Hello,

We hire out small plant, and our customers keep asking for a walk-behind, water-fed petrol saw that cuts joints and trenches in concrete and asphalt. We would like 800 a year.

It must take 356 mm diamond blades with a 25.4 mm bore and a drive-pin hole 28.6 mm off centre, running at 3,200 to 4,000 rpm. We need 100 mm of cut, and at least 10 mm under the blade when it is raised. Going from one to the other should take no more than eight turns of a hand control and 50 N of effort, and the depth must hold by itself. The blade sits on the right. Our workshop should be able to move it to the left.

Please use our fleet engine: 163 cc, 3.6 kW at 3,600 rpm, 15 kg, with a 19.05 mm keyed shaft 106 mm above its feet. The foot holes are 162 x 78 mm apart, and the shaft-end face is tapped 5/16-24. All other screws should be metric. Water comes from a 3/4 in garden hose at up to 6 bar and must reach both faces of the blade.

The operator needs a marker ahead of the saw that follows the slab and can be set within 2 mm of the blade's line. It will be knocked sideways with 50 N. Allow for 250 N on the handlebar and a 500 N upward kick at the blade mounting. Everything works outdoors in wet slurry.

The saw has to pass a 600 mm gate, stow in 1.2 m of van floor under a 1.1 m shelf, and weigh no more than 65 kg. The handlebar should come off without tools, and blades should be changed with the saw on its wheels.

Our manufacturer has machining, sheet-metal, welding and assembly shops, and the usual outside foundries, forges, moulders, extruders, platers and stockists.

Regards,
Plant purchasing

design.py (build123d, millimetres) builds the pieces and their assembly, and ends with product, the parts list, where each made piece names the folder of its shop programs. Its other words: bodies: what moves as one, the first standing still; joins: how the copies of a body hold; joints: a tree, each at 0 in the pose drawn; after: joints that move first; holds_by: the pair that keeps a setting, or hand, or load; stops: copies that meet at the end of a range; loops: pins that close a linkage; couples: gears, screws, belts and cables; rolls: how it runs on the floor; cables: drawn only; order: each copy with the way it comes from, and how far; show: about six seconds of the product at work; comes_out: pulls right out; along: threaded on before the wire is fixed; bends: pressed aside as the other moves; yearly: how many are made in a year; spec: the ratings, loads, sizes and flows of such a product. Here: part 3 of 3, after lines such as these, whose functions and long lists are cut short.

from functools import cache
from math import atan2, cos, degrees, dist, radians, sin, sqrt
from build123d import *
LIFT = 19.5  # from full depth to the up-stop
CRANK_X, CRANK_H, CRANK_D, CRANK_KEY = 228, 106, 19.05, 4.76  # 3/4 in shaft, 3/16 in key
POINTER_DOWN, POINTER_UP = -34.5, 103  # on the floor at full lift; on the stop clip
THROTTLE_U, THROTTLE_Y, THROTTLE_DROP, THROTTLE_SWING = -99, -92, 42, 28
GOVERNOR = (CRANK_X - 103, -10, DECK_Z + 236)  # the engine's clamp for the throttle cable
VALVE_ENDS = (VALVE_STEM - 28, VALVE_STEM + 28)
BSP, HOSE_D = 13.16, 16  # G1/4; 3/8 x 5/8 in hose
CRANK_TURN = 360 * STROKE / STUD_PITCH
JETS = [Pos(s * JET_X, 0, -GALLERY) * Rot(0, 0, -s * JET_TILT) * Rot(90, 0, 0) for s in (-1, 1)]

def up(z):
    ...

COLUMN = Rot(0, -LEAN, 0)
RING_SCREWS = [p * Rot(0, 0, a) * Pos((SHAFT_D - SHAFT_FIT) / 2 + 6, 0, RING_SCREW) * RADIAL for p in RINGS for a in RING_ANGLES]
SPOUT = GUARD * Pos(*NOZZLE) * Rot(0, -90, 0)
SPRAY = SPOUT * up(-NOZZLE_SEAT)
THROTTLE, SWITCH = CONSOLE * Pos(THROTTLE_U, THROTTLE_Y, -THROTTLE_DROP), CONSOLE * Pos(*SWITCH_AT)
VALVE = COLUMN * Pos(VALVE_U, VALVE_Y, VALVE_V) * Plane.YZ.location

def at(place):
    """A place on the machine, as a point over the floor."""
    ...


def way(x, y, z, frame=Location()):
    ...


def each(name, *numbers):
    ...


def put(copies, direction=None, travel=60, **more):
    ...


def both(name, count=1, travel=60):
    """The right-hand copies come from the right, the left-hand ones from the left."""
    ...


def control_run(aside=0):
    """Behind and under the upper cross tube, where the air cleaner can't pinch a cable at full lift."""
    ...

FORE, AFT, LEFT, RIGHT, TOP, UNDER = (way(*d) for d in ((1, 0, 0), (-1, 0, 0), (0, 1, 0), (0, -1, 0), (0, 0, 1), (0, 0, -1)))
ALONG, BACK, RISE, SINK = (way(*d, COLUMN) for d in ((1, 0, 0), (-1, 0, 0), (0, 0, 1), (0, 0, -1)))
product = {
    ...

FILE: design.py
    "cables": [
        {"d": HOSE_D, "finish": "#c9d2d6 plastic", "through": [  # water hose
            ["frame", at(VALVE * up(10)), ALONG], ["frame", at(VALVE * up(34)), ALONG], ["frame", at(Pos(-102, -92, 180)), way(0.75, 0, -0.66)],
            ["truck", at(Pos(-12, -103, 118)), way(0.85, -0.2, -0.45)], ["truck", at(Pos(100, -140, 98)), way(0.9, -0.3, 0.3)],
            ["truck", at(Pos(152, -162, 152)), way(0.55, -0.2, 0.8)], ["truck", at(SPOUT * up(30)), FORE], ["truck", at(SPOUT * up(6)), FORE]]},
        {"d": 6, "finish": "black rubber", "through": [  # throttle cable, 560 long and held only at its ends; the wire's pin in the governor lever is left out
            ["frame", at(THROTTLE * Pos(0, 4, -26)), SINK], *control_run(), ["truck", at(Pos(5, -18, 276)), way(0.8, 0.24, 0.55)],
            ["truck", at(Pos(GOVERNOR) * Pos(-40, 0)), FORE], ["truck", at(Pos(GOVERNOR)), FORE]]},
        *[{"d": 2, "finish": "black rubber", "through": [  # stop switch leads; they plug into the engine's coil and earth leads at the fan cover
            ["frame", at(SWITCH * Pos(0, s, -24)), SINK], ["frame", at(COLUMN * Pos(-100, -102 + s, 390)), SINK], *control_run(s - 8),
            *[["truck", at(Pos(x, -30 + s, 212)), FORE] for x in (0, CRANK_X - 134)]]} for s in (-1.2, 1.2)],
    ],
    "order": [
        *[{"group": f"cross tube {n}", "steps": [put(f"Cross tube-{n}"), put(f"Tube plug-{n}", RIGHT), put(f"Tube plug-{n + 3}", LEFT)]} for n in (1, 2, 3)],
        {"group": "front axle", "steps": [
            put("Front axle-1"), put("Collar-3", RIGHT, 110), put("Collar-4", LEFT, 110), *both("Front wheel", travel=110), *both("Collar"), put(each("Collar screw with thread lock", 1, 2, 3, 4), FORE, 15)]},

        {"group": "blade shaft", "steps": [
            put("Blade shaft-1"), put(["Pillow block-1", "Pillow block ring-1"], RIGHT, 100), put(["Pillow block-2", "Pillow block ring-2"], LEFT, 160),
            *[put(f"Ring screw with thread lock-{n}", way(0, 0, 1, p), 70) for n, p in enumerate(RING_SCREWS, 1)],
            put("Shaft key-1", FORE, 20), put("Shaft pulley-1", LEFT, 110), put("Pulley screw with thread lock-1", FORE, 25), put("Pulley screw with thread lock-2", UNDER, 25),
            put("Shaft washer-2", LEFT), put("Shaft end screw with thread lock-1", LEFT)]},
        {"group": "inner guard", "steps": [put("Inner guard-1"), put(each("Guard stud", 1, 2), RIGHT, 25)]},
        {"group": "engine", "steps": [
            put(["Engine-1", "Crankshaft-1"]), put("@inner guard", LEFT, 90), put(each("Inner guard screw with thread lock", 1, 2, 3), LEFT), put("Engine key-1", LEFT),
            put("Engine pulley-1", LEFT), put("Pulley screw with thread lock-3", FORE, 30), put("Pulley screw with thread lock-4", UNDER, 30)]},
        {"group": "tensioner", "steps": [put("Tension bolt-1"), put("Tension nut-1", AFT)]},
        {"group": "weldment", "steps": [
            put("Deck-1"), put("Guard cheek-1", RIGHT), put("Cheek-1", LEFT), put([*each("Deck rib", 1, 2), *each("Clevis lug", 1, 2)], UNDER, 140), put("Rear axle-1", RIGHT, 340), put([*each("Pointer lug", 1, 2), "Tension lug-1"], TOP)]},
        {"group": "truck", "steps": [
            put("@weldment"), put("Up-stop-1", UNDER, 120), put(each("Up-stop bolt", 1, 2), LEFT), put(each("Up-stop nut", 1, 2), RIGHT, 30),
            put("Bolt plate-2", path=[way(13, 0, 0), way(0, 66, 0), way(0, 0, -100)]),
            put("@blade shaft", UNDER, 120), put(each("Block washer", 1, 2, 3, 4), TOP), put(each("Block bolt", 1, 2, 3, 4), TOP),
            put(each("Block washer", 5, 6, 7, 8), UNDER), put(each("Block nut", 1, 2, 3, 4), UNDER),
            put("@engine", TOP, 120), put("Belt-1", in_place="threaded"),  # the endless belt goes through the left cheek's arch, and up to the engine slid forward in its slots
            *[put(each(name, *numbers), path=[way(0, 0, 4), *moves]) for name in ("Engine washer", "Engine nut")
              for numbers, moves in (((1, 2), [way(-40, 0, 0)]), ((3, 4), [way(75, 0, 0), way(0, 0, 320)]))],
            put("Bolt plate-1", UNDER, 100), put(each("Engine bolt", 1, 2, 3, 4), UNDER, 100),
            put("@tensioner", FORE, 90), put("Belt guard-1", path=[way(0, 13, 0), way(0, 0, 200)]), put(each("Belt guard nut", 1, 2), LEFT),
            put("Belt guard washer-1", RIGHT, 20), put("Belt guard screw with thread lock-1", RIGHT, 20),
            put("Belt pan-1", LEFT, 110), put("Shaft guard-1", LEFT), put(each("Shaft guard washer", 1, 2, 3), LEFT), put(each("Shaft guard screw with thread lock", 1, 2, 3), LEFT)]},
        {"group": "depth tube", "steps": [put("Depth tube-1"), put("Tube nut-1", RISE)]},
        {"group": "console plate", "steps": [put("Console-1"), put(each("Console end", 1, 2), SINK)]},

        {"group": "console", "steps": [
            put("@console plate"), put(each("Bearing washer", 1, 2), RISE), put(each("Bearing bolt", 1, 2), RISE),
            put(["Flange bearing-1", "Bearing outer ring-1", "Bearing inner ring-1"], SINK), put("Detent nut-1", SINK), put("Bearing nut-2", SINK),
            put(["Throttle head-1", "Throttle lever-1"], SINK), put(each("Throttle washer", 1, 2), RISE), put(each("Throttle screw", 1, 2), RISE), put(each("Throttle nut", 1, 2), SINK),
            put("Throttle knob-1", way(0, 0, 1, THROTTLE * Rot(0, THROTTLE_SWING, 0)), 25), put(["Stop switch-1", "Switch knob-1"], RISE), put("Switch nut-1", SINK),
            put("Depth stud-1", RISE, 130), put("Stud nut with thread lock-1", SINK, 100), put("Detent spring-1", SINK, 100), put("Bearing nut-1", SINK), put("Spacer-1", RISE, 90),
            put("Crank wheel-1", RISE), put("Crank screw with thread lock-1", BACK, 20), put("Handle sleeve-1", RISE), put("Handle spindle with thread lock-1", RISE, 130), put("Handle grip-1", RISE, 110)]},

        {"group": "outer flange", "steps": [put("Outer flange-1"), put("Drive pin-1", LEFT, 20)]},
        {"group": "nozzle", "steps": [put("Water nozzle-1"), put("Nozzle plug-1", RIGHT, 20)]},
        {"group": "blade guard", "steps": [
            put("Blade guard back-1"), put("Blade guard front-1", RIGHT), put("Guard tie screw-1", RIGHT, 80), put("Guard tie nut-1", LEFT), put("@nozzle", UNDER, 280), put("Guard barb-1", AFT),
            put(each("Blade guard washer", 1, 3), LEFT), put(each("Blade guard screw with thread lock", 1, 3), LEFT)]},
        {"group": "pointer", "steps": [put("Pointer arm-1"), put("Fork-1", FORE), put("Rod clamp-1", LEFT), put("Thumb nut-1", FORE)]},
        {"group": "handlebar", "steps": [put("Handlebar-1"), put(each("Foam grip", 1, 2), along="Handlebar-1")]},
        *[{"group": f"knob {n}", "steps": [put(f"Knob bolt-{n}"), put(f"Knob-{n}", side)]} for n, side in ((1, RIGHT), (2, LEFT))],
        {"group": "right side", "steps": [put("Right side-1"), put("Pivot bush-1", LEFT)]},
        put("Left side-1"), put("Pivot bush-2", RIGHT), *[put(f"@cross tube {n}", RIGHT) for n in (1, 2, 3)], put("@front axle", RIGHT),
        put("@truck", RIGHT, 480, turn={"at": at(Location()), "axis": RIGHT, "angle": 15}), put("@right side", RIGHT, 120), *both("Frame washer", 3), *both("Frame bolt with thread lock", 3),
        put("@depth tube", RISE, 200), *both("Clevis washer", travel=20), put("Clevis bolt-1", RIGHT, 70), put("Clevis nut-1", LEFT, 30),  # only snug, so that the tube swings
        put("@console", RISE, 150), *both("Console washer", 2), *both("Console bolt", 2),
        *[put(each("Console nut", *numbers), path=[way(0, y, 0), way(0, 0, -90, COLUMN)]) for numbers, y in (((1, 2), 15), ((3, 4), -15))],
        *[put(f"Wheel shim-{n}", RIGHT if n % 2 else LEFT, 90) for n in (1, 2, 3, 4)], put(["Rear tyre-1", "Rear hub-1"], RIGHT, 90), put(["Rear tyre-2", "Rear hub-2"], LEFT, 90),
        put("Wheel shim-5", RIGHT), put("Wheel shim-6", LEFT), put(each("Split pin", 1, 2), TOP),
        put("Inner flange-1", RIGHT), put("Flange screw with thread lock-1", FORE, 30), put("@outer flange", RIGHT), put("Shaft washer-1", RIGHT), put("Blade screw-1", RIGHT),
        put("@blade guard", TOP, 300),  # with its top screw out and the other two slack, it lifts off over the blade; their thread lock is a nylon patch
        put("Blade guard washer-2", LEFT, 30), put("Blade guard screw with thread lock-2", LEFT, 40),
        put("Valve bracket-1", LEFT), put(each("Bracket washer", 1, 2), LEFT), put(each("Bracket screw with thread lock", 1, 2), LEFT), put("Hose barb-1", ALONG, 70), put("Barb locknut-1", BACK),
        put(["Water valve-1", "Valve lever-1"], BACK), put("Water inlet-1", BACK), put("Hose clamp-1", ALONG, 30), put("Hose clamp-2", AFT, 30),
        put("Disc spring-1", RIGHT, 20), put("Pointer washer-1", RIGHT, 20), put("@pointer", FORE), put("Pivot sleeve-1", RIGHT, 25), put("Pivot washer-1", RIGHT, 20), put("Pointer bolt-1", RIGHT, 45),
        put("Clip washer-1", LEFT, 25), put("Stop clip-1", LEFT, 40), put("Pointer nut-1", LEFT, 25),
        put("Pointer roller-1", FORE, 80), put("Pointer rod-1", RIGHT, 130), put("Pointer disc-1", RIGHT), put("Disc nut with thread lock-1", RIGHT), put("Thumb screw-1", FORE),
        put("@handlebar", RISE, 250), *both("Knob washer"), put("@knob 1", RIGHT), put("@knob 2", LEFT),
    ],
    "show": [{"move": {"crank": CRANK_TURN, "pointer": POINTER_DOWN}, "seconds": 2}, {"move": {"engine": 720}, "seconds": 0.7, "steady": True},
             {"move": {"crank": 0, "pointer": 0, "engine": 2880}, "seconds": 2, "steady": True}, {"move": {"roll": 300, "engine": 4320}, "seconds": 1.5, "steady": True}],
    "spec": {"grams": 55000, "rpm": 3600, "use": "outdoor, wet",
             "work": [{"drive": "crank", "by": "hand", "out": "lift", "travel": LIFT}],
             "loads": [{"joint": "blade", "newton_metres": 10}, {"joint": "crank", "newtons": 150}, {"on": "Inner flange-1", "newtons": 500, "way": [0, 0, 1]},
                       {"on": "Handlebar-1", "newtons": 250, "way": [1, 0, 0]}],
             "flows": [{"of": "water", "bar": 6, "in": at(VALVE * up(VALVE_ENDS[0])), "out": at(VALVE * up(-4)), "open": {"valve": 0}, "shut": {"valve": 90}, "bore": 6},
                       *[{"of": "water", "bar": 6, "in": at(SPOUT * up(-8)), "out": at(SPRAY * jet * up(3)), "bore": 3} for jet in JETS]]},
}
